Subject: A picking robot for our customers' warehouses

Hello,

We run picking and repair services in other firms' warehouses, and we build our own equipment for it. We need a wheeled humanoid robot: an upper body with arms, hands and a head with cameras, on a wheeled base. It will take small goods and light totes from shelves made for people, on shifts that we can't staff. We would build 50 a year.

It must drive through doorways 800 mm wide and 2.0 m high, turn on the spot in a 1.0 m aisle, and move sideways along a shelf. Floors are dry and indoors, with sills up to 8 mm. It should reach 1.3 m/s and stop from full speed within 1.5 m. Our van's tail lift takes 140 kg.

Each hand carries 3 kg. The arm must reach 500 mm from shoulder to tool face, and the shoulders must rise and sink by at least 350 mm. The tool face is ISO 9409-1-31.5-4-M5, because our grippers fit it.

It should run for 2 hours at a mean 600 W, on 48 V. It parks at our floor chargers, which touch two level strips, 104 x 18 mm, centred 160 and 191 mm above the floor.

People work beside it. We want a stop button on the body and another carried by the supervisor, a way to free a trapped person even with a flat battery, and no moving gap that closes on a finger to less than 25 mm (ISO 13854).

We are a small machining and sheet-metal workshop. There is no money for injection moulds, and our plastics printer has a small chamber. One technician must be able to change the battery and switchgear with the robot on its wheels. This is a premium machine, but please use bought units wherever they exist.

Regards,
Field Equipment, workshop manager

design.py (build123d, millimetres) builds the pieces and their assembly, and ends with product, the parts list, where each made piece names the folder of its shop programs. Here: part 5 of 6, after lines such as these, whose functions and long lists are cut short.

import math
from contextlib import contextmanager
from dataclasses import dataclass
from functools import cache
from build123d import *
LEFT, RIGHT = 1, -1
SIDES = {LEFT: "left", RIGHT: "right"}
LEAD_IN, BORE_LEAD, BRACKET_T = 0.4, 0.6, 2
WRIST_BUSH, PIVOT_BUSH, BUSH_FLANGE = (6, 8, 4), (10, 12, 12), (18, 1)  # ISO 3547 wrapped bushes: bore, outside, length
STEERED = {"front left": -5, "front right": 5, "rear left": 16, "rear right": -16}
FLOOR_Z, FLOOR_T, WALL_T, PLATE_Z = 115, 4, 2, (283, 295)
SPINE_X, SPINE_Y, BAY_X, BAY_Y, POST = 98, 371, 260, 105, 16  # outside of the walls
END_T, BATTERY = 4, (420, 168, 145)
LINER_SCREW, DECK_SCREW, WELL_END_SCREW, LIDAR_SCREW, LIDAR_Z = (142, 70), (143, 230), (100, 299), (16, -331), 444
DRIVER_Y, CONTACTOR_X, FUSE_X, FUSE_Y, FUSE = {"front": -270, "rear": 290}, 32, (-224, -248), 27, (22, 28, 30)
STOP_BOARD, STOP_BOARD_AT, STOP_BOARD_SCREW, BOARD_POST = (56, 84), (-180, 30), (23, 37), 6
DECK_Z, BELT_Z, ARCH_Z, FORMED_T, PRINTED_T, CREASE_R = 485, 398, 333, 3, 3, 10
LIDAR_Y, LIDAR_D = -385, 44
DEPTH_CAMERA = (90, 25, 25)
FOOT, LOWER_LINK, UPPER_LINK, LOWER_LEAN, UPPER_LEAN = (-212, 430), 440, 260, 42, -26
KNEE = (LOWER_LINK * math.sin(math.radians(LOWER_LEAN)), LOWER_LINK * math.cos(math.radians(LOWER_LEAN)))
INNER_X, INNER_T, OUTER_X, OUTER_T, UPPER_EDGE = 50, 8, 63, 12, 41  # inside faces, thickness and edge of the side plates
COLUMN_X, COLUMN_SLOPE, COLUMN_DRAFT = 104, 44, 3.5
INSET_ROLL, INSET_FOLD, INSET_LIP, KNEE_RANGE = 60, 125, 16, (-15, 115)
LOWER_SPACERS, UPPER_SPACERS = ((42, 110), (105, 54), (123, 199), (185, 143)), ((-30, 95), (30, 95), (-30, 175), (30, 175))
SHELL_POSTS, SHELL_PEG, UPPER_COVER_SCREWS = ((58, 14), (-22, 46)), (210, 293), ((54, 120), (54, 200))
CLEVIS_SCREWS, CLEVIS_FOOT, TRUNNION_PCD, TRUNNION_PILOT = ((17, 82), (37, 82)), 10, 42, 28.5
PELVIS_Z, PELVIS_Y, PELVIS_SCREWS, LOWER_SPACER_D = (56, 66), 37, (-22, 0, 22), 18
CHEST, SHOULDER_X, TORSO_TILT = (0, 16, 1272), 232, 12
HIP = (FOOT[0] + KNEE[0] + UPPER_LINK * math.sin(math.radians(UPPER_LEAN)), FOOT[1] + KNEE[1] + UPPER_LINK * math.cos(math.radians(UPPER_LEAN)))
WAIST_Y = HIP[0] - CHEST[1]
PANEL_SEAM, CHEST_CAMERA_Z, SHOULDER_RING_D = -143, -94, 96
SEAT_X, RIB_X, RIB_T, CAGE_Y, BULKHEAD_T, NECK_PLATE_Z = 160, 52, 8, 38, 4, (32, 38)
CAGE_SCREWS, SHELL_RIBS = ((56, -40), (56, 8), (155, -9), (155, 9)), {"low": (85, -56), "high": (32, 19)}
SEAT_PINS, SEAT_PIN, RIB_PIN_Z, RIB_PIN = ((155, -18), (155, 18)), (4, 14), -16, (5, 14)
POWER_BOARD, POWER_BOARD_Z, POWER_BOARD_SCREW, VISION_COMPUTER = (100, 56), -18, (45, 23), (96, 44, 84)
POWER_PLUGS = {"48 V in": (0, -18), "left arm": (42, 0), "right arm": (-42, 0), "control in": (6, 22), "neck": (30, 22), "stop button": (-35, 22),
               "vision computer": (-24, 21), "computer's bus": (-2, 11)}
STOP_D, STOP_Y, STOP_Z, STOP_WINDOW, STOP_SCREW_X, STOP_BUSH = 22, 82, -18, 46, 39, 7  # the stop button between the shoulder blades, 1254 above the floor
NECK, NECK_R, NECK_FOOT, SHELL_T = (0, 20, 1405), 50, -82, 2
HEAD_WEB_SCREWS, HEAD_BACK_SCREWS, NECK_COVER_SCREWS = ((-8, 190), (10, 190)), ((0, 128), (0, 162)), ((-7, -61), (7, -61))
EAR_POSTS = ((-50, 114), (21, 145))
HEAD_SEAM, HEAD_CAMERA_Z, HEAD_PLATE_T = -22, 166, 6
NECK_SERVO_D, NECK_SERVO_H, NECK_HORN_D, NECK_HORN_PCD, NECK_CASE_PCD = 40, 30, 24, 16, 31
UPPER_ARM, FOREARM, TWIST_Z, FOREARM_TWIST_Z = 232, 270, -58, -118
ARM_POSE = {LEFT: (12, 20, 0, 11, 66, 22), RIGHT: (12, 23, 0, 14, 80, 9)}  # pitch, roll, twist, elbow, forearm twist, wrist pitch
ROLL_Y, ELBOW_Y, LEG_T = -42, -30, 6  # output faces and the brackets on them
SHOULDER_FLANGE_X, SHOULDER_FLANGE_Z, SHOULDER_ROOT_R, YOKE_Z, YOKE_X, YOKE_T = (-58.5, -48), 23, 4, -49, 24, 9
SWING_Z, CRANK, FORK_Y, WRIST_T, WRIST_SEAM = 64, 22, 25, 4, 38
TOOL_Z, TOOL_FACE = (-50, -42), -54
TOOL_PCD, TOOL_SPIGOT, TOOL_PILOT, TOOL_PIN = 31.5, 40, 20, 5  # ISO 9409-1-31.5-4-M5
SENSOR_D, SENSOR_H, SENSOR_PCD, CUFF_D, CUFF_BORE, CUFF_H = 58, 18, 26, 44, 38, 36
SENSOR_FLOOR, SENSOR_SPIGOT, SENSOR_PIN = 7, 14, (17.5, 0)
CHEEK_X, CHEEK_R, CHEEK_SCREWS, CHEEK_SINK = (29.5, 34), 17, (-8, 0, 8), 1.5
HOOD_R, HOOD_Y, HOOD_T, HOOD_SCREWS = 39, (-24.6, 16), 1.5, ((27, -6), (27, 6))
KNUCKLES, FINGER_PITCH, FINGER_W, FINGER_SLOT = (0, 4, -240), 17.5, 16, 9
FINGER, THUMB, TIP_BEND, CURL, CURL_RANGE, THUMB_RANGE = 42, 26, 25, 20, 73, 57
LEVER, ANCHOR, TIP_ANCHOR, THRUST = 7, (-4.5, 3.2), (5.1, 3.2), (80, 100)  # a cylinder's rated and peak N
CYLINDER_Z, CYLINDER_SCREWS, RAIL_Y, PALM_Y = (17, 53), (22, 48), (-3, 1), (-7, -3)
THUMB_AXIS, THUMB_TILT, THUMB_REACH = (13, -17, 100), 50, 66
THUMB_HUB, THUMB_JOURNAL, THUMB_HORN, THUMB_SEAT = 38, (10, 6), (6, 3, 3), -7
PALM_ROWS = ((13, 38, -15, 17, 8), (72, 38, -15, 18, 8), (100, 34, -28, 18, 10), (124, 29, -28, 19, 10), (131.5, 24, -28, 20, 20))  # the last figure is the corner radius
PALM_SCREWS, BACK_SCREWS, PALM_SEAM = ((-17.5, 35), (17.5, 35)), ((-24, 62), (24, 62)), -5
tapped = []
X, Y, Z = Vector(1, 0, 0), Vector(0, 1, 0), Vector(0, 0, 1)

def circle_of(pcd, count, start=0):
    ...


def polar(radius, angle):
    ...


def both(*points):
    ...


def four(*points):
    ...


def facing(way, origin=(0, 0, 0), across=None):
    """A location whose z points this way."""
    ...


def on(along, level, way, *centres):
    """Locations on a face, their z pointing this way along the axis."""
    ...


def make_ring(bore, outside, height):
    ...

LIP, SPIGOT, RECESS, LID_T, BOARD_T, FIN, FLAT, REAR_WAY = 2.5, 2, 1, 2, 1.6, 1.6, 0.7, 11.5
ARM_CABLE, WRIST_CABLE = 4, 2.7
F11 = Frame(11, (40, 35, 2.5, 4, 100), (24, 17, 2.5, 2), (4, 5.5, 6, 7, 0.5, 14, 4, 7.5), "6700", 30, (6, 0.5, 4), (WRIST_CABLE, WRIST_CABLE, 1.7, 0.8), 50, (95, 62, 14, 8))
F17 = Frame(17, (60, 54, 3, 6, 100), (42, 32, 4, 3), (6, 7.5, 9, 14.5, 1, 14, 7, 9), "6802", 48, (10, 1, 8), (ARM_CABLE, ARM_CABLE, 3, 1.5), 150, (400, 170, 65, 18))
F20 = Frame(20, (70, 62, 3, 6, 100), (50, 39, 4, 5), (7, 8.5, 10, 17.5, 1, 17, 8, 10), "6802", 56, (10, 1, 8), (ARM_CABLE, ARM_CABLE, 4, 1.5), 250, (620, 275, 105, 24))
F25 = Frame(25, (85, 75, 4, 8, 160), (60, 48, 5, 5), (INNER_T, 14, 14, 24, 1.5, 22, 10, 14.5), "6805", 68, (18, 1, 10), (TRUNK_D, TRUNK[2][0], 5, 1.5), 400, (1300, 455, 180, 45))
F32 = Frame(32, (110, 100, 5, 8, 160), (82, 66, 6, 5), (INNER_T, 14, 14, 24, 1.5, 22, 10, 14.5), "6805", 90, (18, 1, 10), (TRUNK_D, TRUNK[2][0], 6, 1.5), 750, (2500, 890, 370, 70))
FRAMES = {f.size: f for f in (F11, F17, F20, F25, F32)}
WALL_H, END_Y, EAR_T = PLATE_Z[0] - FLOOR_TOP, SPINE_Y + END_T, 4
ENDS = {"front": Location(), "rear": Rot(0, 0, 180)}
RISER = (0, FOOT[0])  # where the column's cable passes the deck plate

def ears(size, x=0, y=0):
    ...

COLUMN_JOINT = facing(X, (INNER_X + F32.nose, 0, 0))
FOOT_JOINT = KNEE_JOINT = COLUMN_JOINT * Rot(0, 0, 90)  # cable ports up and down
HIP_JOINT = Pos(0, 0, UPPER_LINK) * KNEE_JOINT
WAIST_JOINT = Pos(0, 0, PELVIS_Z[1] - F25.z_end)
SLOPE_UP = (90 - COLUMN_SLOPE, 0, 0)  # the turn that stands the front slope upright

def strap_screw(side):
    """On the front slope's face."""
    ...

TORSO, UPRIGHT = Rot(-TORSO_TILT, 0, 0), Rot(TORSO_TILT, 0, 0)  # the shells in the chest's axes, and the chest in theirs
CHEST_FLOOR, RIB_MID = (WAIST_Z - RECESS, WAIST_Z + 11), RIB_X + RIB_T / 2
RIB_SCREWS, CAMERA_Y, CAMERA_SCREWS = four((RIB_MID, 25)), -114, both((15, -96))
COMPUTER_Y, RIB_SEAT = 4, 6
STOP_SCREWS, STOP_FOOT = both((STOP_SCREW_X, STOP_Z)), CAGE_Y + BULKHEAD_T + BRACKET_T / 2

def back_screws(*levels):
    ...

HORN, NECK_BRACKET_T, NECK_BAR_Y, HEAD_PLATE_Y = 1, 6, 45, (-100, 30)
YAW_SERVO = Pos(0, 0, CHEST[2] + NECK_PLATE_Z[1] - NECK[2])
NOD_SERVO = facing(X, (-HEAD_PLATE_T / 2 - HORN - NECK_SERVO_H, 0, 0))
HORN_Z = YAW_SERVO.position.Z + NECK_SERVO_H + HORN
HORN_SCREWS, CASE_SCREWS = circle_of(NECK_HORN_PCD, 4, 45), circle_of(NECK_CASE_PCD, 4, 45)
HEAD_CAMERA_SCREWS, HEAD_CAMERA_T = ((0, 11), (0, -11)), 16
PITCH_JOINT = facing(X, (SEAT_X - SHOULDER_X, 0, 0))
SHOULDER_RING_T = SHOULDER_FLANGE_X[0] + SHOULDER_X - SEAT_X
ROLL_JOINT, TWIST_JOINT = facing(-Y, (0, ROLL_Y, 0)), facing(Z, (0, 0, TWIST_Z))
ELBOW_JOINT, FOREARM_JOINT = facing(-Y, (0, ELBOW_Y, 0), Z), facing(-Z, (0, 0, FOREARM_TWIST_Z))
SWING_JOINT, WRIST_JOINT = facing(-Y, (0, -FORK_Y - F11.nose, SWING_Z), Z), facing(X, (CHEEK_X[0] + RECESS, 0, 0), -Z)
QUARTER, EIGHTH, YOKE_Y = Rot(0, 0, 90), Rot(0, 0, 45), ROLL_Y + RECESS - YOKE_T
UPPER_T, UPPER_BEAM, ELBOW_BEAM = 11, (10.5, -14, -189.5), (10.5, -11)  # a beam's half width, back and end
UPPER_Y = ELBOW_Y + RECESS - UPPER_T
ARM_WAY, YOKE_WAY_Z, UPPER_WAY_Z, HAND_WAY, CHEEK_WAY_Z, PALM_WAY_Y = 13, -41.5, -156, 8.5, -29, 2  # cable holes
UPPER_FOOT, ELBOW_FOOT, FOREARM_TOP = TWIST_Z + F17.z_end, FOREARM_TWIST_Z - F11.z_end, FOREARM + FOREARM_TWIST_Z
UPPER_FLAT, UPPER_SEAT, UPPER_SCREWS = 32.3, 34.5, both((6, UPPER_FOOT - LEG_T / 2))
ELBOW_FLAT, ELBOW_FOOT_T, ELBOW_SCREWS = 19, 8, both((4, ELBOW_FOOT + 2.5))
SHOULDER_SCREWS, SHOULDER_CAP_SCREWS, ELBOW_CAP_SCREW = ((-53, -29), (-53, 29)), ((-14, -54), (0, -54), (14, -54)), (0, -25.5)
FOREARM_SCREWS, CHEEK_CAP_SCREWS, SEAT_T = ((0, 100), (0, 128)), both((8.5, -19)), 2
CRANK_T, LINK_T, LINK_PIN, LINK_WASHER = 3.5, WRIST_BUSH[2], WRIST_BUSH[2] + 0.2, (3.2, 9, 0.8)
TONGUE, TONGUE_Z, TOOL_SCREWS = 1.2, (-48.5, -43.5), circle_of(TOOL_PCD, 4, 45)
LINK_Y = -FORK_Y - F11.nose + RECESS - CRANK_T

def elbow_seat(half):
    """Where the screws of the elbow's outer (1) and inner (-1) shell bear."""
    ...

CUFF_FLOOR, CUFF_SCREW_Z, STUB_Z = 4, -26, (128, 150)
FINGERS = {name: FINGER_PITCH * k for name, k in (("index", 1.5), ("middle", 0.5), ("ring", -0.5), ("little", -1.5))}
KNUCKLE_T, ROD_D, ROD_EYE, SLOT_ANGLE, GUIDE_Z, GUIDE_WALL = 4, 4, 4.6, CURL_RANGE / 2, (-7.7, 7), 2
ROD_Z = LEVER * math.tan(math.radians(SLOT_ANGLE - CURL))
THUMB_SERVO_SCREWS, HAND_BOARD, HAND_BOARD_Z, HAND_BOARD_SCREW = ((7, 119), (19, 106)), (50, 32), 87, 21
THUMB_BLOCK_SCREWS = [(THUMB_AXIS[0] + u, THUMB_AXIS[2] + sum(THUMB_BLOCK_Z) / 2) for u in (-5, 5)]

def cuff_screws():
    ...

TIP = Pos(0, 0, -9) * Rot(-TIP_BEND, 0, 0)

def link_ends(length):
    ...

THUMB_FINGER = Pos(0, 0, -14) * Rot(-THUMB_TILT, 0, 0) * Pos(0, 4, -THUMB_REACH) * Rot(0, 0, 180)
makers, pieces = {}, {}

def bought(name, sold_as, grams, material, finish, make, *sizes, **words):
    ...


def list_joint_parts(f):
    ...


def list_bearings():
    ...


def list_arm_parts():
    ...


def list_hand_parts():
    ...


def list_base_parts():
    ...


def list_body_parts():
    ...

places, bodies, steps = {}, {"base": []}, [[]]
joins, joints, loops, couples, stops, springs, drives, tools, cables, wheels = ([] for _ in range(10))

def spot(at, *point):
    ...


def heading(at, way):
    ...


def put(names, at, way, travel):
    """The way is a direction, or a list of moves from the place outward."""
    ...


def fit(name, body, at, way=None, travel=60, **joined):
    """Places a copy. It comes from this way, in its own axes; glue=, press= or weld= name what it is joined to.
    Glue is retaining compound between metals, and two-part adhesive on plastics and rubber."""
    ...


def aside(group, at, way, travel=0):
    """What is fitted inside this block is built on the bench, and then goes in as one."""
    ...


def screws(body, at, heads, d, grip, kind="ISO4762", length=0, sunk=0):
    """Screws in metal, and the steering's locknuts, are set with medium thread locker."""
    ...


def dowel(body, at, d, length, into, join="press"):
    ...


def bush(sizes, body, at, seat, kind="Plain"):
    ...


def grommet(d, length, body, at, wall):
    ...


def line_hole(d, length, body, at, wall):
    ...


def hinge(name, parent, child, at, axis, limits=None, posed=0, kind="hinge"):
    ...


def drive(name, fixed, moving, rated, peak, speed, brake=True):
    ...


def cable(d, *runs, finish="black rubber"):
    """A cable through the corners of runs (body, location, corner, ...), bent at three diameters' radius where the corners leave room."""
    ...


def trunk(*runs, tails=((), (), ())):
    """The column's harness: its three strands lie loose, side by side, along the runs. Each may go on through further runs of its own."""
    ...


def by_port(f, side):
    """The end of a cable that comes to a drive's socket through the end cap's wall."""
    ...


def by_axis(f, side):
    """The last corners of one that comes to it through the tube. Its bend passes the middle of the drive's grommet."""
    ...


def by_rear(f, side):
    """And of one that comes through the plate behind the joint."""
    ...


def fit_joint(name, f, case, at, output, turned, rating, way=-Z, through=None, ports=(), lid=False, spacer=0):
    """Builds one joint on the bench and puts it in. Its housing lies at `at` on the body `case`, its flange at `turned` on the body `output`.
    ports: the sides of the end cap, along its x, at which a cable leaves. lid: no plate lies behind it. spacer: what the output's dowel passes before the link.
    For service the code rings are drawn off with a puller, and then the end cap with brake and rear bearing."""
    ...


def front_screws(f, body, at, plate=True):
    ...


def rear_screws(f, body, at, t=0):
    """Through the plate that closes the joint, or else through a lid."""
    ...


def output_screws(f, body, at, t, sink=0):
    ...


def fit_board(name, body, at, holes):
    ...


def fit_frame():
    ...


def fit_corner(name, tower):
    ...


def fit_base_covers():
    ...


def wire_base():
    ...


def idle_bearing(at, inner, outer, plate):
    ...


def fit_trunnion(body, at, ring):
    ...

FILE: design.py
def fit_column():
    foot = Pos(0, *FOOT)
    knee = foot * Pos(0, *KNEE)
    link = knee * Rot(-UPPER_LEAN, 0, 0)
    hip = Pos(0, *HIP)
    lower, upper = "lower column", "upper column"
    # Working poses ask up to 120 N m of the foot; a low pick with both payloads asks 202 of the knee and 123 of the hip for some seconds, under the
    # gears' limits for the mean load (281 and 140). Lying back with level arms the foot holds 300 to 400, over its rating but under its peak.
    # The controller keeps the centre of mass within 150 of the base's middle, and while driving within 75 sideways:
    # it then takes 1.6 m/s2 forwards and 2.3 sideways to lift a wheel. It brakes with 1 m/s2,
    # and the four parking brakes give no more when the power fails
    hinge("column foot", "base", lower, foot, -X, (0, 75), LOWER_LEAN)
    # The knee's mouth is open. It leaves 25 for a finger up to 115 degrees, where the controller stops it.
    # Pushed on with its brake released, the link would meet the black inset at 128
    hinge("knee", lower, upper, knee, X, KNEE_RANGE, LOWER_LEAN - UPPER_LEAN)
    hinge("hip", upper, "pelvis", hip, -X, (-15, 70), -UPPER_LEAN)
    with aside("clevis", foot, Z, 60):
        fit("Clevis left", "base", foot, Z)
        fit_joint("column foot", F32, "base", foot * FOOT_JOINT, lower, foot * COLUMN_JOINT, (178, 484, 30), ports=[-1])
        front_screws(F32, "base", foot * COLUMN_JOINT)
        cheek = fit("Clevis right", "base", foot, -X)
        rear_screws(F32, "base", foot * COLUMN_JOINT, INNER_T - F32.screw)
        foot_ring = idle_bearing(foot, "base", lower, cheek)
    screws("base", Pos(0, FOOT[0], 0), on("z", PLATE_Z[1] + CLEVIS_FOOT, 1, *four(*CLEVIS_SCREWS)), 10, CLEVIS_FOOT, length=22)
    with aside("lidar", foot, Z, 60):
        fit("Lidar bracket", "base", Location(), Z)
        fit("Lidar", "base", Pos(0, LIDAR_Y, LIDAR_Z), Z)
        screws("base", Location(), on("z", LIDAR_Z - 2, -1, *both((16, LIDAR_Y))), 3, 2)
    screws("base", Location(), on("z", PLATE_Z[1] + 2, 1, *both(LIDAR_SCREW)), 4, 2)
    plates = {LEFT: fit("Lower plate left", lower, foot, X)}
    output_screws(F32, lower, foot * COLUMN_JOINT, OUTER_T, F32.out_screw)
    with aside(upper, foot, -X, 30):
        fit("Upper plate left", upper, link, Z)
        fit_joint("knee", F32, upper, link * KNEE_JOINT, lower, knee * COLUMN_JOINT, (178, 484, 45), ports=[1])
        front_screws(F32, upper, link * KNEE_JOINT)
        fit_joint("hip", F25, upper, link * HIP_JOINT, "pelvis", hip * COLUMN_JOINT, (87, 229, 45), ports=[-1])
        front_screws(F25, upper, link * HIP_JOINT)
        put([fit("Upper spacer", upper, link * at) for at in on("x", 0, 1, *UPPER_SPACERS)], link, -X, 110)
        plate = fit("Upper plate right", upper, link, -X)
        rear_screws(F32, upper, link * KNEE_JOINT, INNER_T - F32.screw)
        rear_screws(F25, upper, link * HIP_JOINT, INNER_T - F25.screw)
        knee_ring, hip_ring = idle_bearing(knee, upper, lower, plate), idle_bearing(hip, upper, "pelvis", plate)
        for half in ENDS.values():
            screws(upper, link * half, on("x", INNER_X + INNER_T - 5, 1, *UPPER_SPACERS), 5, INNER_T - 5, length=12)
    output_screws(F32, lower, knee * COLUMN_JOINT, OUTER_T, F32.out_screw)
    spacers = [fit("Lower spacer", lower, foot * at) for at in on("x", 0, 1, *LOWER_SPACERS)]
    put(spacers, foot, -X, 30)
    plates[RIGHT] = fit("Lower plate right", lower, foot, -X)
    fit_trunnion(lower, foot, foot_ring)
    fit_trunnion(lower, knee, knee_ring)
    for side in SIDES:
        screws(lower, foot, on("x", side * (OUTER_X + OUTER_T - 6), side, *LOWER_SPACERS), 6, OUTER_T - 6, length=16)
    for half in ENDS.values():
        fit("Upper link shell", upper, link * half, [Y * 62, Z * 200])
        screws(upper, link * half, on("y", UPPER_EDGE + SEAT_T, 1, *both(*UPPER_COVER_SCREWS)), 3, SEAT_T, "ISO7380", sunk=12)
    fit("Column inset", lower, foot * Rot(*SLOPE_UP).inverse(), -Y, 90, snap=spacers[::2])
    for side, word in SIDES.items():
        dowel(lower, foot * on("x", side * OUTER_X, side, SHELL_PEG)[0], 4, 30, plates[side])
        with aside(f"column shell {word}", foot, [X * side * 98, Z * 300]):
            shell = fit(f"Column shell {word}", lower, foot, Z)
            put([fit("Shell post", lower, foot * at, glue=shell) for at in on("x", side * (OUTER_X + OUTER_T), side, *SHELL_POSTS, SHELL_PEG)], foot, -X * side, 110)
            if side == LEFT:
                fit("Shell strap", lower, foot * Rot(*SLOPE_UP).inverse(), Y, 20)
                screws(lower, foot, [strap_screw(side)], 2.9, FORMED_T, "TAPPING", 9.5)
        screws(lower, foot, on("x", side * COLUMN_X, side, *SHELL_POSTS), 4, COLUMN_X - OUTER_X - OUTER_T, "ISO7380")
    screws(lower, foot, [strap_screw(RIGHT)], 2.9, FORMED_T, "TAPPING", 9.5)
    # The harness, from the column's fuse and its terminal strip up through the three hollow joints
    port, outside, slot = COLUMN_JOINT.position.X + F32.z_port, OUTER_X + OUTER_T + 12, -(BATTERY[1] / 2 + BAY_Y - WALL_T) / 2
    trunk(("base", Location(), (FUSE_X[0], -FUSE_Y - FUSE[1] / 2, 137), (FUSE_X[0], slot, 137), (-68, slot, 137), (-68, FOOT[0], 137), (-68, FOOT[0], 200), (*RISER, 215),
           (*RISER, 315), (port, FOOT[0], 355)), ("base", foot * FOOT_JOINT, by_port(F32, -1)))
    trunk(("base", foot * FOOT_JOINT, *by_axis(F32, 1)[::-1]), (lower, foot, (outside, 0, 0), (outside, *KNEE)), (upper, link * KNEE_JOINT, *by_axis(F32, -1)))
    trunk((upper, link * KNEE_JOINT, by_port(F32, 1)), (upper, link * HIP_JOINT, by_port(F25, -1)))
    trunk((upper, link * HIP_JOINT, *by_axis(F25, 1)[::-1]), ("pelvis", hip, (outside, 0, 0)), ("pelvis", hip * WAIST_JOINT, (outside, 0, F25.z_port), by_port(F25, 1)))
    return hip_ring


def fit_chest(hip_ring):
    hip, chest = Pos(0, *HIP), Pos(CHEST)
    with aside("pelvis", hip, X, 30):
        fit("Pelvis left", "pelvis", hip, Z)
        # The waist is the hip's joint again, for the sake of its bore of 16 and its terminals: the whole upper body's supply passes it
        fit_joint("waist", F25, "pelvis", hip * WAIST_JOINT, "torso", hip * WAIST_JOINT, (87, 229, 90), Z, ports=[1])
        front_screws(F25, "pelvis", hip * WAIST_JOINT, False)
        rear_screws(F25, "pelvis", hip * WAIST_JOINT, PELVIS_Z[1] - PELVIS_Z[0])
    output_screws(F25, "pelvis", hip * COLUMN_JOINT, OUTER_T, F25.out_screw)
    fit("Pelvis right", "pelvis", hip, -X)
    fit_trunnion("pelvis", hip, hip_ring)  # it centres the cheek before that is screwed tight
    screws("pelvis", hip, on("x", -OUTER_X - OUTER_T, -1, *[(y, sum(PELVIS_Z) / 2) for y in PELVIS_SCREWS]), 5, OUTER_T)
    hinge("waist", "pelvis", "torso", hip * WAIST_JOINT, Z, (-90, 90))
    with aside("chest floor", chest, Z, 30):
        fit("Chest floor", "torso", chest, Z)
        ribs = {side: fit("Chest rib", "torso", chest * Pos(side * RIB_MID, 0, 0)) for side in SIDES}
        put(list(ribs.values()), chest, Z, 30)
        screws("torso", chest, on("z", CHEST_FLOOR[0], -1, *RIB_SCREWS), 4, CHEST_FLOOR[1] - CHEST_FLOOR[0])
    output_screws(F25, "torso", hip * WAIST_JOINT, CHEST_FLOOR[1] - CHEST_FLOOR[0], F25.out_screw + 0.5)
    fit("Vision computer", "torso", chest * Pos(0, COMPUTER_Y, CHEST_FLOOR[1]), Z, 160)
    screws("torso", chest, on("z", CHEST_FLOOR[1] + EAR_T, 1, *ears(VISION_COMPUTER, 0, COMPUTER_Y)), 4, EAR_T)
    with aside("chest camera", chest, -Y, 30):
        fit("Camera bracket", "torso", chest, Z)
        fit("Depth camera", "torso", chest * facing(-Y, (0, CAMERA_Y, CHEST_CAMERA_Z)), Z)
        screws("torso", chest, on("y", CAMERA_Y + 2, 1, *both((DEPTH_CAMERA[0] / 4, CHEST_CAMERA_Z))), 3, 2)
    screws("torso", chest, on("z", CHEST_FLOOR[0] - BRACKET_T, -1, *CAMERA_SCREWS), 4, BRACKET_T)
    bulkheads, seats = {}, {}
    for way, word in ((-1, "front"), (1, "back")):
        bulkheads[way] = fit(f"Bulkhead {word}", "torso", chest * facing(Y * way, (0, way * CAGE_Y, 0), -X * way), Z, 20)
        for side, rib in ribs.items():
            tip = facing(Y * way, (side * RIB_MID, way * (CAGE_Y + BULKHEAD_T - RIB_PIN[1]), RIB_PIN_Z))
            dowel("torso", chest * tip, *RIB_PIN, [rib, bulkheads[way]])
        screws("torso", chest, on("y", way * (CAGE_Y + BULKHEAD_T), way, *both(*CAGE_SCREWS[:2])), 4, BULKHEAD_T)
    grommet(STOP_BUSH, BULKHEAD_T, "torso", chest * facing(Y, (0, CAGE_Y + BULKHEAD_T, STOP_Z)), bulkheads[1])
    for side, word in SIDES.items():
        root, flip = chest * Pos(side * SHOULDER_X, 0, 0), Rot(0, 90 - 90 * side, 0)
        with aside(f"{word} shoulder seat", chest, X * side, 100):
            seats[side] = fit("Shoulder seat", "torso", chest * flip, Z)
            fit_joint(f"{word} shoulder pitch", F20, "torso", root * flip * PITCH_JOINT, f"{word} shoulder", root * Rot(-ARM_POSE[side][0], 0, 0) * flip * PITCH_JOINT, (52, 107, 120),
                      ports=[-1], lid=True, spacer=SHOULDER_RING_T)
            front_screws(F20, "torso", root * flip * PITCH_JOINT)
            rear_screws(F20, "torso", root * flip * PITCH_JOINT)
    for way, bulkhead in bulkheads.items():
        for side, seat in seats.items():
            for tip in on("y", way * (CAGE_Y + BULKHEAD_T - SEAT_PIN[1]), way, *[(side * x, z) for x, z in SEAT_PINS]):
                dowel("torso", chest * tip, *SEAT_PIN, [seat, bulkhead])
        screws("torso", chest, on("y", way * (CAGE_Y + BULKHEAD_T), way, *both(*CAGE_SCREWS[2:])), 4, BULKHEAD_T, "ISO7380")
    fit_board("Power board", "torso", chest * facing(-Y, (0, -CAGE_Y - BULKHEAD_T, POWER_BOARD_Z)), four(POWER_BOARD_SCREW))
    with aside("stop button", chest, Y, 30):
        fit("Stop bracket", "torso", chest, Y)
        fit("Stop button", "torso", chest * facing(Y, (0, STOP_Y, STOP_Z)), Z, 40)
        fit(f"Panel nut M{STOP_D}", "torso", chest * facing(-Y, (0, STOP_Y - BRACKET_T, STOP_Z)), Z, 40)
    screws("torso", chest, on("y", STOP_FOOT + BRACKET_T / 2, 1, *STOP_SCREWS), 4, BRACKET_T)
    wire_chest()


def to_plug(name, y):
    """The last corners of a cable that comes from y to a plug of the power board."""
    x, z = POWER_PLUGS[name]
    return (x, y, POWER_BOARD_Z + z), (x, -CAGE_Y - BULKHEAD_T - BOARD_POST - BOARD_T, POWER_BOARD_Z + z)


def wire_chest():
    run = lambda *points: ("torso", Pos(CHEST), *points)
    front, under = COMPUTER_Y - VISION_COMPUTER[1] / 2, -78  # the computer's face, and the way under the front bulkhead
    poles = [[run((x, -76, -66), *((x, y, z) for _, y, z in to_plug("48 V in", -76)))] for x in (-2, 2)]
    trunk(("pelvis", Pos(0, *HIP) * WAIST_JOINT, *by_axis(F25, -1)[::-1]), run((0, WAIST_Y, CHEST_FLOOR[1])), tails=[*poles, [run((34, -76, -66), *to_plug("control in", -76))]])
    cable(3, run((0, STOP_Y - 28, STOP_Z), (0, 31, STOP_Z), (0, 31, 6), (-14, -28, 6), (-14, -28, under), (-14, -76, under), *to_plug("stop button", -76)))
    for side, word in SIDES.items():
        port = side * (SEAT_X + F20.z_port)
        cable(ARM_CABLE, run(*to_plug(f"{word} arm", -76)[::-1], (port, -70, 0), (port, -F20.socket[1], 0)))
    for plug, lane in (("vision computer", -24), ("computer's bus", 12)):
        cable(3, run(*to_plug(plug, -68)[::-1], (lane, -68, under), (lane, front, under)))
    cable(3, run((-36, CAMERA_Y, CHEST_CAMERA_Z), (-36, CAMERA_Y + 8, CHEST_CAMERA_Z), (-36, -90, under), (-36, front, under)))


def fit_neck_servo(name, case, output, at, limits):
    servo, horn = fit("Neck servo", case, at), fit("Neck horn", output, at)
    put([servo, horn], at, Z, 20)
    hinge(name, case, output, at * Pos(0, 0, NECK_SERVO_H), Z, limits)
    drive(name, servo, horn, 3, 6, 120, False)


def fit_head():
    chest, neck = Pos(CHEST), Pos(NECK)
    plate = NECK_PLATE_Z[1] - NECK_PLATE_Z[0]
    with aside("neck plate", chest, Z, 30):
        fit("Neck plate", "torso", chest, Z)
        fit_neck_servo("neck yaw", "torso", "neck", neck * YAW_SERVO, (-90, 90))
        screws("torso", neck * YAW_SERVO, on("z", -plate, -1, *CASE_SCREWS), 3, plate)
    screws("torso", chest, on("z", NECK_PLATE_Z[1], 1, *RIB_SCREWS), 4, plate)
    fit("Neck bracket", "neck", neck, Z)
    screws("neck", neck, on("z", HORN_Z + NECK_BRACKET_T, 1, *HORN_SCREWS), 2.5, NECK_BRACKET_T)
    fit_neck_servo("neck pitch", "neck", "head", neck * NOD_SERVO, (-35, 35))
    screws("neck", neck * NOD_SERVO, on("z", -NECK_BRACKET_T, -1, *CASE_SCREWS), 3, NECK_BRACKET_T)
    fit("Head plate", "head", neck, X)
    screws("head", neck, on("x", HEAD_PLATE_T / 2, 1, *HORN_SCREWS), 2.5, HEAD_PLATE_T)
    for half in ENDS.values():
        fit("Neck shell", "neck", neck * half, Y)
        screws("neck", neck * half, on("y", NECK_BAR_Y + SEAT_T, 1, *NECK_COVER_SCREWS), 2.5, SEAT_T, "ISO7380")
    camera = neck * facing(-Y, (0, HEAD_PLATE_Y[0], HEAD_CAMERA_Z))
    fit("Head camera", "head", camera, Z)
    screws("head", camera, on("z", HEAD_CAMERA_T, 1, *HEAD_CAMERA_SCREWS), 2.5, HEAD_CAMERA_T)
    mask = fit("Head shell front", "head", neck, -Y, 130)
    screws("head", neck, on("x", HEAD_PLATE_T / 2 + 4, 1, *HEAD_WEB_SCREWS), 3, 4, "ISO7380")
    fit("Head shell back", "head", neck, [Z * 30, Y * 120])
    screws("head", neck, on("y", HEAD_PLATE_Y[1] + SEAT_T, 1, *HEAD_BACK_SCREWS), 3, SEAT_T, "ISO7380")
    fit("Face window", "head", neck, -Y, glue=mask)
    for side, word in SIDES.items():
        fit(f"Ear {word}", "head", neck, X * side, 90)
    screws("head", neck, on("x", -HEAD_PLATE_T / 2 - PRINTED_T, -1, *EAR_POSTS), 3.5, PRINTED_T + HEAD_PLATE_T, "TAPPING", 19, 70)
    cable(3, ("torso", chest, *to_plug("neck", -64)[::-1], (52, -62, 4), (52, -52, 42), (0, -32, 44), (0, -16, 46)))
    # Each lead that crosses the yaw axis lies in a loose turn round its servo, which winds up or opens by a quarter
    coil = lambda r, start, z, rise, corners: [(*polar(r, start + 45 * k), z + rise * k) for k in corners]
    cable(2.5, ("torso", neck, (*polar(NECK_SERVO_D / 2, 20), -76), *coil(32, 20, -76, 1, range(3))),
          ("neck", neck, *coil(32, 20, -76, 1, range(3, 8)), (32, 8, -62), (30, 0, -40), (-18, 0, -40), (-18, 0, -NECK_SERVO_D / 2)))
    cable(3, ("torso", chest, (24, COMPUTER_Y, CHEST_FLOOR[1] + VISION_COMPUTER[2]), (24, COMPUTER_Y, 6), (20, 35, 20), (20, 35, 48)),
          ("torso", neck, *coil(38, 45, -86, 1.5, range(1, 4))), ("neck", neck, *coil(38, 45, -86, 1.5, range(4, 8)), (30, 26, -64), (16, 10, 20)),
          ("head", neck, (6, 0, 36), (6, 0, 90), (9, -70, HEAD_CAMERA_Z), (9, HEAD_PLATE_Y[0], HEAD_CAMERA_Z)))


def fit_torso_shells():
    chest = Pos(CHEST)
    for way, word in ((-1, "front"), (1, "back")):
        with aside(f"torso {word}", chest, Y * way, 200):
            shell = fit(f"Torso shell {word}", "torso", chest * TORSO, Z)
            put([fit(f"Shell rib {word} {level}", "torso", chest, glue=shell) for level in SHELL_RIBS], chest, -Y * way, 150)
            if way < 0:
                for panel in ("upper", "lower"):
                    fit(f"Chest panel {panel}", "torso", chest * TORSO, -Y, glue=shell)
        if way < 0:
            screws("torso", chest, on("y", -CAGE_Y, 1, *both(*SHELL_RIBS.values())), 3.5, BULKHEAD_T, "TAPPING", 16)
        else:
            screws("torso", chest, on("y", CAGE_Y + BULKHEAD_T + RIB_SEAT, 1, *back_screws()), 4, RIB_SEAT, length=RIB_SEAT + BULKHEAD_T, sunk=70)


def fit_finger(name, carrier, at, length, limit, speed, way):
    """A finger with its cylinder, built on its knuckle. The rod's pin curls the first phalanx, and a crossed link the tip as far again.
    At the rated thrust a fingertip presses with 5.7 N and the thumb with 6.6; the full payload is carried hooked or between both hands."""
    first, kind = at * Rot(-CURL, 0, 0), "Finger" if length == FINGER else "Thumb"
    end = first * Pos(0, 0, -length) * Rot(-CURL, 0, 0)
    tip, link, rod = f"{name} tip", f"{name} link", f"{name} rod"
    a, b = link_ends(length)
    across = lambda x, point=(0, 0): facing(X, (x, *point))
    with aside(name, at, way, 50):
        knuckle = fit("Knuckle", carrier, at, Z)
        dowel(carrier, at * across(-2, ANCHOR), 2, 6, knuckle, "glue")
        fit(f"{kind} link", link, at * facing(X, a + X * (KNUCKLE_T / 2 + 0.3), b - a), Z, 10)
        with aside(tip, end, -X, 15):
            bone = fit("End phalanx", tip, end, Z)
            dowel(tip, end * across(-4, TIP_ANCHOR), 2, 8, bone, "glue")
            fit("Fingertip", tip, end * TIP * Pos(0, 0, -10), -Z, 15, glue=bone)
        phalanx = fit(f"{kind} phalanx", name, first, Y, 30)
        for pivot in (first, end):
            dowel(name, pivot * across(-FINGER_W / 2), 3, FINGER_W, phalanx, "glue")
        cylinder, piston = fit("Finger cylinder", carrier, at), fit("Finger rod", rod, at)
        put([cylinder, piston], at, [Z * 10, Y * 20], 0)
        dowel(rod, at * across(-FINGER_W / 2, (LEVER, ROD_Z)), 2, FINGER_W, piston, "glue")
        if length == FINGER:
            fit("Finger pad", name, first * facing(-Y, (0, -6.5, 1 - length / 2)), Z, 10, glue=phalanx)
    hinge(name, carrier, name, at, -X, (0, limit), CURL)
    hinge(tip, name, tip, end, -X)
    hinge(link, carrier, link, at * Pos(a), X)
    hinge(rod, carrier, rod, at * Pos(0, LEVER, CYLINDER_Z[0]), -Z, kind="slide")
    loops.append({"between": [link, tip], "at": spot(at, *b), "axis": heading(at, X)})
    loops.append({"between": [name, rod], "type": "slot", "at": spot(at, 0, LEVER, ROD_Z), "axis": heading(at, X), "along": heading(first, Vector(0, *polar(1, SLOT_ANGLE)))})
    drive(name, cylinder, piston, *(newtons * LEVER / 1000 for newtons in THRUST), speed)

def fit_hand(side, wrist):
    word = SIDES[side]
    hand, ball, at = f"{word} hand", f"{word} thumb ball", wrist * Pos(KNUCKLES)
    cuff = wrist * Pos(0, 0, TOOL_FACE - SENSOR_H)
    swing = at * Pos(side * THUMB_AXIS[0], *THUMB_AXIS[1:])
    thumb = swing * THUMB_FINGER
    fit("Hand cuff", hand, cuff, -Z)
    screws(hand, cuff, on("z", -CUFF_FLOOR, -1, *circle_of(SENSOR_PCD, 4)), 3, CUFF_FLOOR, sunk=CUFF_H - CUFF_FLOOR)
    with aside(hand, at, -Z, 40):
        line_hole(HAND_WAY, STUB_Z[1] - STUB_Z[0], hand, at * Pos(0, PALM_WAY_Y, STUB_Z[0]), fit("Palm frame", hand, at, Z))
        for finger, x in FINGERS.items():
            fit_finger(f"{word} {finger}", hand, at * Pos(side * x, 0, 0), FINGER, CURL_RANGE, 205, Y)
            screws(hand, at, on("y", PALM_Y[0], -1, *[(side * x, z) for z in CYLINDER_SCREWS]), 2, RAIL_Y[1] - PALM_Y[0], length=10)
        with aside(ball, at, -Y, 40):
            fit("Thumb base", ball, swing, Z)
            fit_finger(f"{word} thumb", ball, thumb, THUMB, THUMB_RANGE, 153, -Z)
            screws(ball, thumb, on("y", PALM_Y[0], -1, *[(0, z) for z in CYLINDER_SCREWS]), 2, RAIL_Y[1] - PALM_Y[0], length=10, sunk=12)
            servo, shaft = fit("Thumb servo", hand, swing), fit("Thumb shaft", ball, swing)
            put([servo, shaft], at, Z, 10)
            screws(ball, swing, on("z", THUMB_SEAT, -1, (0, 0)), 2.5, 0, length=10, sunk=THUMB_HUB)
            fit("Thumb block", hand, swing, -Z, 10)
        screws(hand, at, on("y", PALM_Y[1], 1, *[(side * x, z) for x, z in (*THUMB_SERVO_SCREWS, *THUMB_BLOCK_SCREWS)]), 2, 4)
        posts = both((HAND_BOARD_SCREW, HAND_BOARD_Z))
        bought("Board spacer 3", "nylon spacer 2.2 x 4.5 x 3", 0.1, "PA6", "white plastic", make_ring, 2.2, 4.5, 3)
        put([fit("Board spacer 3", hand, at * post) for post in on("y", PALM_Y[1], 1, *posts)], at, Y, 10)
        fit("Hand board", hand, at * facing(Y, (0, PALM_Y[1] + 3, HAND_BOARD_Z), -X), Z, 30)
        screws(hand, at, on("y", PALM_Y[1] + 3 + BOARD_T, 1, *posts), 2, 3 + BOARD_T)
        fit("Hand back", hand, at, Y)
        screws(hand, at, on("y", PALM_ROWS[1][3] - 2, 1, *BACK_SCREWS), 2.5, 0, "ISO7380", 22)
        shell = fit(f"Palm shell {word}", hand, at, [-Y * 21, -X * side * 70])
        screws(hand, at, on("y", PALM_ROWS[0][2] + 2, -1, *PALM_SCREWS), 2.5, 6, "ISO7380")
        fit("Palm pad", hand, at * facing(-Y * side, (0, PALM_ROWS[0][2] - 1, 0), X * side), Z * side, 5, glue=shell)
    for mouth in cuff_screws():
        screws(hand, cuff, [mouth], 3, 3, "ISO10642")
    hinge(f"{word} thumb swing", hand, ball, swing, Z * side, (0, 80))
    drive(f"{word} thumb swing", servo, shaft, 0.6, 0.9, 235, False)
    low = HAND_BOARD_Z - HAND_BOARD[1] / 2 + 3
    for x in FINGERS.values():
        cable(2, (hand, at, (0.66 * x, BOARD_T, low), (0.66 * x, LEVER + 1, low), (0.66 * x, LEVER + 1, 60), (0.85 * x, LEVER + 1, CYLINDER_Z[1])))
    high = HAND_BOARD_Z + HAND_BOARD[1] / 2 - 3
    cable(2, (hand, at, (-side * 18, BOARD_T, high), (-side * 18, 7, high), (-side * 29, 7, high), (-side * 29, -14, high + 2), (side * 3, -14, high + 8)))
    cable(2, (hand, at, (side * 18, BOARD_T, high), (side * 18, 7, high), (side * 30, 7, high - 4), (side * 30, -16, high - 6)),
          (ball, thumb, (-side * 12, LEVER, 57.5), (0, LEVER, 57.5), (0, LEVER, CYLINDER_Z[1])))


def fit_wrist(word, fore, wrist):
    forearm, cross, hand, crank, link = (f"{word} {part}" for part in ("forearm", "wrist cross", "hand", "wrist crank", "wrist link"))
    fit_joint(f"{word} wrist swing", F11, forearm, fore * SWING_JOINT, crank, fore * SWING_JOINT * EIGHTH, (8, 11, 180), through=crank, ports=[1, -1])
    front_screws(F11, forearm, fore * SWING_JOINT)
    fit("Wrist crank", crank, fore, -Y)
    output_screws(F11, crank, fore * SWING_JOINT * EIGHTH, CRANK_T)
    with aside(cross, fore, Y, 70):
        fit("Wrist cross", cross, fore, Z)
        fit_joint(f"{word} wrist pitch", F11, cross, fore * WRIST_JOINT, hand, wrist * WRIST_JOINT * EIGHTH, (8, 11, 180), ports=[1, -1])
        front_screws(F11, cross, fore * WRIST_JOINT)
        fit("Wrist lid", cross, fore * WRIST_JOINT, -Z, 10)
        rear_screws(F11, cross, fore * WRIST_JOINT, WRIST_T - F11.screw)
        fit("Wrist hood", cross, fore, Z, 30)
        screws(cross, fore, on("z", F11.d / 2 + SEAT_T, 1, *HOOD_SCREWS), 2, SEAT_T)
    leg = fit("Forearm leg", forearm, fore, Y)
    rear_screws(F11, forearm, fore * SWING_JOINT, WRIST_T - F11.screw)
    screws(forearm, fore, on("y", FORK_Y + WRIST_T, 1, *both((4, FOREARM_TOP + RECESS - LEG_T / 2))), 2.5, WRIST_T, "ISO7380")
    for way, seat in ((1, leg), (-1, leg.replace("leg", "bracket"))):
        bush(WRIST_BUSH, forearm, fore * facing(Y * way, (0, way * FORK_Y, 0)), seat)
    eyes = [fore * at for at in on("y", LINK_Y - (LINK_PIN - LINK_T) / 2, -1, (CRANK, 0), (CRANK, SWING_Z))]
    with aside(link, fore, -Y, 15):
        bar = fit("Wrist link", link, eyes[0], Z)
        for eye in eyes:
            bush(WRIST_BUSH, link, eye, bar)
    for z, owner in ((0, cross), (SWING_Z, crank)):
        end = fore * facing(-Y, (CRANK, LINK_Y - LINK_PIN, z))
        fit("Link washer", owner, end, Z, 5)
        screws(owner, end, [Pos(0, 0, LINK_WASHER[2])], 3, LINK_WASHER[2], "ISO7380", 6)
    line_hole(HAND_WAY, CHEEK_X[1] - CHEEK_X[0], hand, wrist * facing(X, (CHEEK_X[0], 0, CHEEK_WAY_Z)), fit("Drive cheek", hand, wrist, X))
    output_screws(F11, hand, wrist * WRIST_JOINT * EIGHTH, CHEEK_X[1] - CHEEK_X[0])
    flange = fit("Tool flange", hand, wrist, -X, 20)
    cheek = fit("Idle cheek", hand, wrist, -X)
    fit("Cheek bush", hand, wrist * facing(-X, (-CHEEK_X[1], 0, 0)), Z, 15, glue=cheek)  # it centres the cheek before that is screwed tight
    for way in (1, -1):
        screws(hand, wrist, on("x", way * (CHEEK_X[1] - CHEEK_SINK), way, *[(y, sum(TOOL_Z) / 2) for y in CHEEK_SCREWS]), 2.5, 3, "ISO7380")
        fit("Cheek cap", hand, wrist * facing(X * way, (way * CHEEK_X[1], 0, 0), Y * way), Z, 15)
        screws(hand, wrist, on("x", way * (CHEEK_X[1] + SEAT_T), way, *CHEEK_CAP_SCREWS), 2.5, SEAT_T, "ISO7380")
    sensor = wrist * Pos(0, 0, TOOL_FACE)
    with aside(f"{word} force sensor", wrist, -Z, 30):
        case = fit("Force sensor", hand, sensor, Z)
        dowel(hand, sensor * Pos(TOOL_PCD / 2, 0, -TOOL_PIN), TOOL_PIN, 2 * TOOL_PIN, case)
        dowel(hand, sensor * facing(-Z, (*SENSOR_PIN, 3 - SENSOR_H)), 2, 6, case)
    screws(hand, sensor, on("z", -SENSOR_FLOOR, -1, *TOOL_SCREWS), 5, SENSOR_FLOOR, length=16, sunk=SENSOR_H - SENSOR_FLOOR)
    hinge(f"{word} wrist swing", forearm, cross, fore, -Y, (-45, 45))
    hinge(crank, forearm, crank, fore * SWING_JOINT, Z)
    hinge(link, crank, link, fore * Pos(CRANK, LINK_Y, SWING_Z), Y)
    loops.append({"between": [link, cross], "at": spot(fore, CRANK, LINK_Y, 0), "axis": heading(fore, Y)})
    tools.append({"on": flange, "at": spot(wrist, 0, -30, -190), "payload_kg": 3})


def fit_arm(side, chest):
    word, (pitch, roll, twist, flex, turn_in, wrist_flex) = SIDES[side], ARM_POSE[side]
    shoulder, yoke, upper, elbow, forearm, cross, hand = (f"{word} {part}" for part in ("shoulder", "yoke", "upper arm", "elbow link", "forearm", "wrist cross", "hand"))
    flip = Rot(0, 90 - 90 * side, 0)
    root = chest * Pos(side * SHOULDER_X, 0, 0)
    one = root * Rot(-pitch, 0, 0) * flip
    two = root * Rot(-pitch, 0, 0) * Rot(0, -side * roll, 0)
    three = two * Rot(0, 0, -side * twist)
    bend = three * Pos(0, 0, -UPPER_ARM)
    four_ = bend * Rot(0, side * flex, 0)
    fore = four_ * Pos(0, 0, -FOREARM) * Rot(0, 0, -side * turn_in)
    wrist = fore * Rot(-wrist_flex, 0, 0)
    hinge(f"{word} shoulder pitch", "torso", shoulder, root, -X, (-170, 170), pitch)
    hinge(f"{word} shoulder roll", shoulder, yoke, two, -Y * side, (-15, 150), roll)
    hinge(f"{word} arm twist", yoke, upper, three, -Z * side, (-170, 170), twist)
    hinge(f"{word} elbow", upper, elbow, four_, Y * side, (0, 135), flex)
    hinge(f"{word} forearm twist", elbow, forearm, fore, -Z * side, (-170, 170), turn_in)

    fit("Shoulder ring", shoulder, one * PITCH_JOINT, Z)
    fit("Shoulder bracket", shoulder, one, X)
    output_screws(F20, shoulder, one * PITCH_JOINT, SHOULDER_FLANGE_X[1] + SHOULDER_X - SEAT_X + RECESS, F20.out_screw)
    fit_joint(f"{word} shoulder roll", F20, shoulder, one * ROLL_JOINT, yoke, two * ROLL_JOINT, (52, 107, 120), ports=[-1], lid=True)
    front_screws(F20, shoulder, one * ROLL_JOINT)
    rear_screws(F20, shoulder, one * ROLL_JOINT)
    for half, letter in ((1, "A"), (-1, "B")):
        fit(f"Shoulder shell {letter}", shoulder, one, Z * half, 45)
        screws(shoulder, one, on("z", half * (SHOULDER_FLANGE_Z + SEAT_T), half, *SHOULDER_SCREWS), 2.5, SEAT_T, "ISO7380")
    with aside(upper, two, -Y, 20):
        beam = fit("Upper arm bracket", upper, three, Z)
        line_hole(ARM_WAY, UPPER_BEAM[1] - UPPER_Y - 2, upper, three * facing(Y, (0, UPPER_Y + 2, UPPER_WAY_Z)), beam)
        line_hole(REAR_WAY, LEG_T, upper, three * Pos(0, 0, UPPER_FOOT - LEG_T), beam)
        fit_joint(f"{word} arm twist", F17, upper, three * TWIST_JOINT * QUARTER, yoke, two * TWIST_JOINT, (31, 70, 150), Z)
        front_screws(F17, upper, three * TWIST_JOINT * QUARTER, False)
        rear_screws(F17, upper, three * TWIST_JOINT * QUARTER, LEG_T)
        fork = fit("Shoulder yoke", yoke, two, Z)
        line_hole(ARM_WAY, YOKE_T, yoke, two * facing(-Y, (0, YOKE_Y + YOKE_T, YOKE_WAY_Z)), fork)
        line_hole(F17.way, YOKE_Z - TWIST_Z, yoke, two * TWIST_JOINT, fork)
        output_screws(F17, yoke, two * TWIST_JOINT, YOKE_Z - TWIST_Z + RECESS, F17.out_screw)
        fit("Yoke collar", yoke, two, Z, glue=fork)
    output_screws(F20, yoke, two * ROLL_JOINT, YOKE_T, F20.out_screw)
    fit("Shoulder cap", yoke, two, -Y)
    screws(yoke, two, on("y", YOKE_Y - SEAT_T, -1, *SHOULDER_CAP_SCREWS), 2.5, SEAT_T, "ISO7380")
    forearm_case, forearm_output = four_ * FOREARM_JOINT * Rot(0, 0, 90 - 90 * side), fore * Pos(0, 0, FOREARM) * FOREARM_JOINT  # its solenoid points outward
    with aside(elbow, four_, Y, 30):
        line_hole(REAR_WAY, ELBOW_FOOT_T, elbow, four_ * Pos(0, 0, ELBOW_FOOT), fit("Elbow bracket", elbow, four_, Z))
        fit_joint(f"{word} forearm twist", F11, elbow, forearm_case, forearm, forearm_output, (8, 11, 180), Z, ports=[1])
        front_screws(F11, elbow, forearm_case, False)
        rear_screws(F11, elbow, forearm_case, ELBOW_FOOT_T)
        fit_joint(f"{word} elbow", F17, elbow, four_ * ELBOW_JOINT, upper, bend * ELBOW_JOINT * QUARTER, (31, 70, 150), ports=[-1], lid=True)
        front_screws(F17, elbow, four_ * ELBOW_JOINT)
        rear_screws(F17, elbow, four_ * ELBOW_JOINT)
    output_screws(F17, upper, bend * ELBOW_JOINT * QUARTER, UPPER_T, F17.out_screw)
    fit("Elbow cap", upper, bend, -Y)
    screws(upper, bend, on("y", UPPER_Y - SEAT_T, -1, ELBOW_CAP_SCREW), 2.5, SEAT_T, "ISO7380")
    for half, which in ((1, "outer"), (-1, "inner")):
        way = half * side
        fit(f"Elbow {which} shell {word}", elbow, four_, X * way, 45)
        screws(elbow, four_, on("x", way * (elbow_seat(half) + SEAT_T), way, *ELBOW_SCREWS), 2.5, elbow_seat(half) + SEAT_T - ELBOW_FLAT, "ISO7380")
    for half, which in ((1, "outer"), (-1, "inner")):
        way = half * side
        fit(f"Upper arm {which} shell {word}", upper, three, X * way, 45)
        screws(upper, three, on("x", way * UPPER_SEAT, way, *UPPER_SCREWS), 2.5, UPPER_SEAT - UPPER_FLAT, "ISO7380")
    bracket = fit("Forearm bracket", forearm, fore, -Z, 20)
    grommet(F11.way, LEG_T - RECESS, forearm, forearm_output * Pos(0, 0, LEG_T - RECESS), bracket)
    output_screws(F11, forearm, forearm_output, LEG_T)
    fit_wrist(word, fore, wrist)
    hinge(f"{word} wrist pitch", cross, hand, wrist, -X, (-60, 60), wrist_flex)
    for half, which in ((1, "back"), (-1, "front")):
        fit(f"Forearm {which} shell", forearm, fore, Y * half, 45)
        screws(forearm, fore, on("y", half * (FORK_Y + WRIST_T + SEAT_T), half, *FOREARM_SCREWS), 2.5, SEAT_T, "ISO7380", sunk=14)
    fit_hand(side, wrist)

    # Power and bus, from drive to drive through the hollow joints
    leg, port = YOKE_Y - 2, ROLL_Y - F20.z_port
    cable(ARM_CABLE, ("torso", root * flip * PITCH_JOINT, *by_axis(F20, 1)[::-1]), (shoulder, one, (-44, 0, 0), (-46, port, 0)), (shoulder, one * ROLL_JOINT, by_port(F20, -1)))
    cable(ARM_CABLE, (shoulder, one * ROLL_JOINT, *by_axis(F20, 1)[::-1]), (yoke, two, (0, leg - 0.4, 0), (0, leg - 0.4, -45.4), (0, 0, -45.4)),
          (upper, three * TWIST_JOINT * QUARTER, *by_axis(F17, -1)))
    cable(ARM_CABLE, (upper, three * TWIST_JOINT * QUARTER, *by_rear(F17, 1)[::-1]), (upper, three, (0, 0, -152.3), (0, UPPER_Y - 0.3, -152), (0, UPPER_Y - 0.2, -UPPER_ARM)),
          (elbow, four_ * ELBOW_JOINT, *by_axis(F17, 1)))
    cable(WRIST_CABLE, (elbow, four_ * ELBOW_JOINT, by_port(F17, -1)), (elbow, four_, (0, ELBOW_Y - F17.z_port, -39), (0, 0, -46)), (elbow, forearm_case, *by_rear(F11, 1)))
    port, inlet = -FORK_Y - F11.nose - F11.z_port, CHEEK_X[0] + RECESS + F11.z_port
    cable(WRIST_CABLE, (elbow, forearm_case, *by_axis(F11, -1)[::-1]), (forearm, fore, (0, 0, 132), (0, port, 108)), (forearm, fore * SWING_JOINT, by_port(F11, 1)))
    cable(WRIST_CABLE, (forearm, fore * SWING_JOINT, by_port(F11, -1)), (forearm, fore, (0, port, 30)),
          (cross, fore, (14, 0, 28), (0, -18, 28), (inlet, 0, 30)), (cross, fore * WRIST_JOINT, by_port(F11, -1)))  # a bow of slack
    to_board = lambda x, plug: ((x, 6, -88), (x, 6, -114), (plug, 15, -124), (plug, 15, -140), (plug, KNUCKLES[1] + BOARD_T, -140))
    cable(WRIST_CABLE, (cross, fore * WRIST_JOINT, *by_axis(F11, 1)[::-1]),
          (hand, wrist, (CHEEK_X[1] + 3.5, 0, 0), (CHEEK_X[1] + 3.5, 0, -31), (0, 0, -31), (0, 0, -76), *to_board(-1.5, -4)))
    cable(2.5, (hand, wrist, (5.5, 0, TOOL_FACE - SENSOR_H - SPIGOT), (5.5, 0, -78), *to_board(1.5, 6)))  # the force sensor's lead


def lay_out():
    for f in FRAMES.values():
        list_joint_parts(f)
    for list_parts in (list_bearings, list_base_parts, list_body_parts, list_arm_parts, list_hand_parts):
        list_parts()
    for name, tower in fit_frame().items():
        fit_corner(name, tower)
    wire_base()
    hip_ring = fit_column()
    fit_base_covers()
    fit_chest(hip_ring)
    fit_head()
    for side in SIDES:
        fit_arm(side, Pos(CHEST))
    fit_torso_shells()


def arm_pose(side, *angles, swing=0, grip=CURL):
    word, names = SIDES[side], ("shoulder pitch", "shoulder roll", "arm twist", "elbow", "forearm twist", "wrist pitch")
    return {**{f"{word} {name}": angle - posed for name, angle, posed in zip(names, angles, ARM_POSE[side])}, f"{word} wrist swing": swing,
            **{f"{word} {finger}": grip - CURL for finger in FINGERS}, f"{word} thumb": (grip - CURL) / 4, f"{word} thumb swing": max(CURL - grip, 0) * 2}


def show():
    arms = lambda *angles, **more: {**arm_pose(LEFT, *angles, **more), **arm_pose(RIGHT, *angles, **more)}
    steer = lambda angle: {f"{name} steering": angle - posed for name, posed in STEERED.items()}
    column = lambda lower, upper, lean=0: {"column foot": lower - LOWER_LEAN, "knee": lower - upper - LOWER_LEAN + UPPER_LEAN, "hip": UPPER_LEAN - upper - lean}
    moves = [({**steer(0), **arms(10, 20, -80, 60, 0, 0)}, 0.8),
             ({"roll": 400, "neck pitch": 20}, 1.2),
             ({**column(54, -38, 10), **arms(40, 14, -80, 45, 160, 0, grip=2)}, 1.2),
             (arms(42, 6, -80, 45, 165, 10, swing=10, grip=45), 0.6),
             ({**column(0, 0), **arms(30, 8, -80, 80, 165, 10, grip=45), "neck pitch": 0}, 1.4),
             ({"waist": 45, "neck yaw": 25, **arms(70, 8, -80, 35, 165, 10, grip=45)}, 1),
             ({**arms(70, 18, -80, 35, 165, 0, grip=2), **steer(75)}, 0.7)]
    moves.append(({name: 0 for move, _ in moves for name in move if name != "roll"}, 1.4))
    return [{"move": move, "seconds": seconds} for move, seconds in moves]


def copies(name):
    make, sizes = makers[name]
    tapped.clear()
    piece = make(*sizes)
    if tapped and "bought" in pieces[name]:
        pieces[name]["threads"] = list(tapped)
    return [at * piece for at in places[name]]


if __name__ == "__main__":
    lay_out()
    assembly = Compound(children=[
        *copies("Floor"),  # Floor
        *copies("Door post"),  # Door post
        *copies("Post"),  # Post
        *copies("Well wall"),  # Well wall
        *copies("End wall"),  # End wall
        *copies("Grommet 20"),  # Grommet 20
        *copies("Nose"),  # Nose
        *copies("Tapping screw 3.5x13"),  # Tapping screw 3.5x13
        *copies("Contact block"),  # Contact block
        *copies("Charging contact"),  # Charging contact
        *copies("Ring lug"),  # Ring lug
        *copies("Lug washer"),  # Lug washer
        *copies("Cap screw M4x8"),  # Cap screw M4x8
        *copies("Cap screw M4x10"),  # Cap screw M4x10
        *copies("Tapping screw 2.9x9.5"),  # Tapping screw 2.9x9.5
        *copies("Depth camera"),  # Depth camera
        *copies("Cap screw M3x8"),  # Cap screw M3x8
        *copies("Bumper spacer"),  # Bumper spacer
        *copies("Bumper front"),  # Bumper front
        *copies("Sonar"),  # Sonar
        *copies("Panel nut M16"),  # Panel nut M16
        *copies("Button screw M4x40"),  # Button screw M4x40
        *copies("Tail"),  # Tail
        *copies("Bumper rear"),  # Bumper rear
        *copies("Power switch"),  # Power switch
        *copies("Main fuse"),  # Main fuse
        *copies("Column fuse"),  # Column fuse
        *copies("Branch fuse"),  # Branch fuse
        *copies("Tray front"),  # Tray front
        *copies("Wheel driver"),  # Wheel driver
        *copies("Converter"),  # Converter
        *copies("Steering fuse"),  # Steering fuse
        *copies("Button screw M4x8"),  # Button screw M4x8
        *copies("Tray rear"),  # Tray rear
        *copies("Contactor"),  # Contactor
        *copies("Precharger"),  # Precharger
        *copies("Deck plate"),  # Deck plate
        *copies("Grommet 23"),  # Grommet 23
        *copies("Grommet 12"),  # Grommet 12
        *copies("Countersunk screw M6x20"),  # Countersunk screw M6x20
        *copies("Tower"),  # Tower
        *copies("Cap screw M8x25"),  # Cap screw M8x25
        *copies("Battery"),  # Battery
        *copies("Cap screw M6x12"),  # Cap screw M6x12
        *copies("Carrier"),  # Carrier
        *copies("Bearing 32005 inner"),  # Bearing 32005 inner
        *copies("Bearing 32005 outer"),  # Bearing 32005 outer
        *copies("Bearing 6005 inner"),  # Bearing 6005 inner
        *copies("Bearing 6005 outer"),  # Bearing 6005 outer
        *copies("Kingpin seal"),  # Kingpin seal
        *copies("Wheel bracket"),  # Wheel bracket
        *copies("Sleeve grommet 9x14"),  # Sleeve grommet 9x14
        *copies("Steering shaft"),  # Steering shaft
        *copies("Cap screw M6x16"),  # Cap screw M6x16
        *copies("Locknut"),  # Locknut
        *copies("Steering servo"),  # Steering servo
        *copies("Steering output"),  # Steering output
        *copies("Cap screw M4x12"),  # Cap screw M4x12
        *copies("Hub stator"),  # Hub stator
        *copies("Hub rotor"),  # Hub rotor
        *copies("Tyre"),  # Tyre
        *copies("Wheel disc"),  # Wheel disc
        *copies("Flanged bush 10"),  # Flanged bush 10
        *copies("Wishbone"),  # Wishbone
        *copies("Damper tube"),  # Damper tube
        *copies("Damper rod"),  # Damper rod
        *copies("Damper spring"),  # Damper spring
        *copies("Dowel 10x40"),  # Dowel 10x40
        *copies("Swing arm"),  # Swing arm
        *copies("Dowel 10x60"),  # Dowel 10x60
        *copies("Dowel 10x50"),  # Dowel 10x50
        *copies("Clevis left"),  # Clevis left
        *copies("Joint housing 32"),  # Joint housing 32
        *copies("Bearing 6805 inner"),  # Bearing 6805 inner
        *copies("Bearing 6805 outer"),  # Bearing 6805 outer
        *copies("Bearing plate 32"),  # Bearing plate 32
        *copies("Stator 32"),  # Stator 32
        *copies("Rotor shaft 32"),  # Rotor shaft 32
        *copies("Rotor 32"),  # Rotor 32
        *copies("Tube seal 18"),  # Tube seal 18
        *copies("Plain bush 18"),  # Plain bush 18
        *copies("End cap 32"),  # End cap 32
        *copies("Sleeve grommet 8.5x6"),  # Sleeve grommet 8.5x6
        *copies("Wave spring 37"),  # Wave spring 37
        *copies("Brake 32"),  # Brake 32
        *copies("Brake disc 32"),  # Brake disc 32
        *copies("Cap screw M2x10"),  # Cap screw M2x10
        *copies("Wave generator 32"),  # Wave generator 32
        *copies("Flexspline 32"),  # Flexspline 32
        *copies("Output flange 32"),  # Output flange 32
        *copies("Circular spline 32"),  # Circular spline 32
        *copies("Crossed rollers 32"),  # Crossed rollers 32
        *copies("Cable tube 25"),  # Cable tube 25
        *copies("Motor code ring 25"),  # Motor code ring 25
        *copies("Output code ring 25"),  # Output code ring 25
        *copies("Servo drive 32"),  # Servo drive 32
        *copies("Drive grommet 21"),  # Drive grommet 21
        *copies("Cap screw M2x5"),  # Cap screw M2x5
        *copies("Sleeve grommet 12.5x11"),  # Sleeve grommet 12.5x11
        *copies("Dowel 5x16"),  # Dowel 5x16
        *copies("Cap screw M5x50"),  # Cap screw M5x50
        *copies("Clevis right"),  # Clevis right
        *copies("Cap screw M5x28"),  # Cap screw M5x28
        *copies("Cap screw M10x22"),  # Cap screw M10x22
        *copies("Lidar bracket"),  # Lidar bracket
        *copies("Lidar"),  # Lidar
        *copies("Cap screw M3x6"),  # Cap screw M3x6
        *copies("Lower plate left"),  # Lower plate left
        *copies("Cap screw M6x14"),  # Cap screw M6x14
        *copies("Upper plate left"),  # Upper plate left
        *copies("Joint housing 25"),  # Joint housing 25
        *copies("Bearing plate 25"),  # Bearing plate 25
        *copies("Stator 25"),  # Stator 25
        *copies("Rotor shaft 25"),  # Rotor shaft 25
        *copies("Rotor 25"),  # Rotor 25
        *copies("End cap 25"),  # End cap 25
        *copies("Sleeve grommet 7.5x6"),  # Sleeve grommet 7.5x6
        *copies("Brake 25"),  # Brake 25
        *copies("Brake disc 25"),  # Brake disc 25
        *copies("Wave generator 25"),  # Wave generator 25
        *copies("Flexspline 25"),  # Flexspline 25
        *copies("Output flange 25"),  # Output flange 25
        *copies("Circular spline 25"),  # Circular spline 25
        *copies("Crossed rollers 25"),  # Crossed rollers 25
        *copies("Servo drive 25"),  # Servo drive 25
        *copies("Sleeve grommet 12.5x9.5"),  # Sleeve grommet 12.5x9.5
        *copies("Cap screw M4x50"),  # Cap screw M4x50
        *copies("Upper spacer"),  # Upper spacer
        *copies("Upper plate right"),  # Upper plate right
        *copies("Cap screw M4x28"),  # Cap screw M4x28
        *copies("Cap screw M5x12"),  # Cap screw M5x12
        *copies("Lower spacer"),  # Lower spacer
        *copies("Lower plate right"),  # Lower plate right
        *copies("Trunnion"),  # Trunnion
        *copies("Upper link shell"),  # Upper link shell
        *copies("Button screw M3x6"),  # Button screw M3x6
        *copies("Column inset"),  # Column inset
        *copies("Dowel 4x30"),  # Dowel 4x30
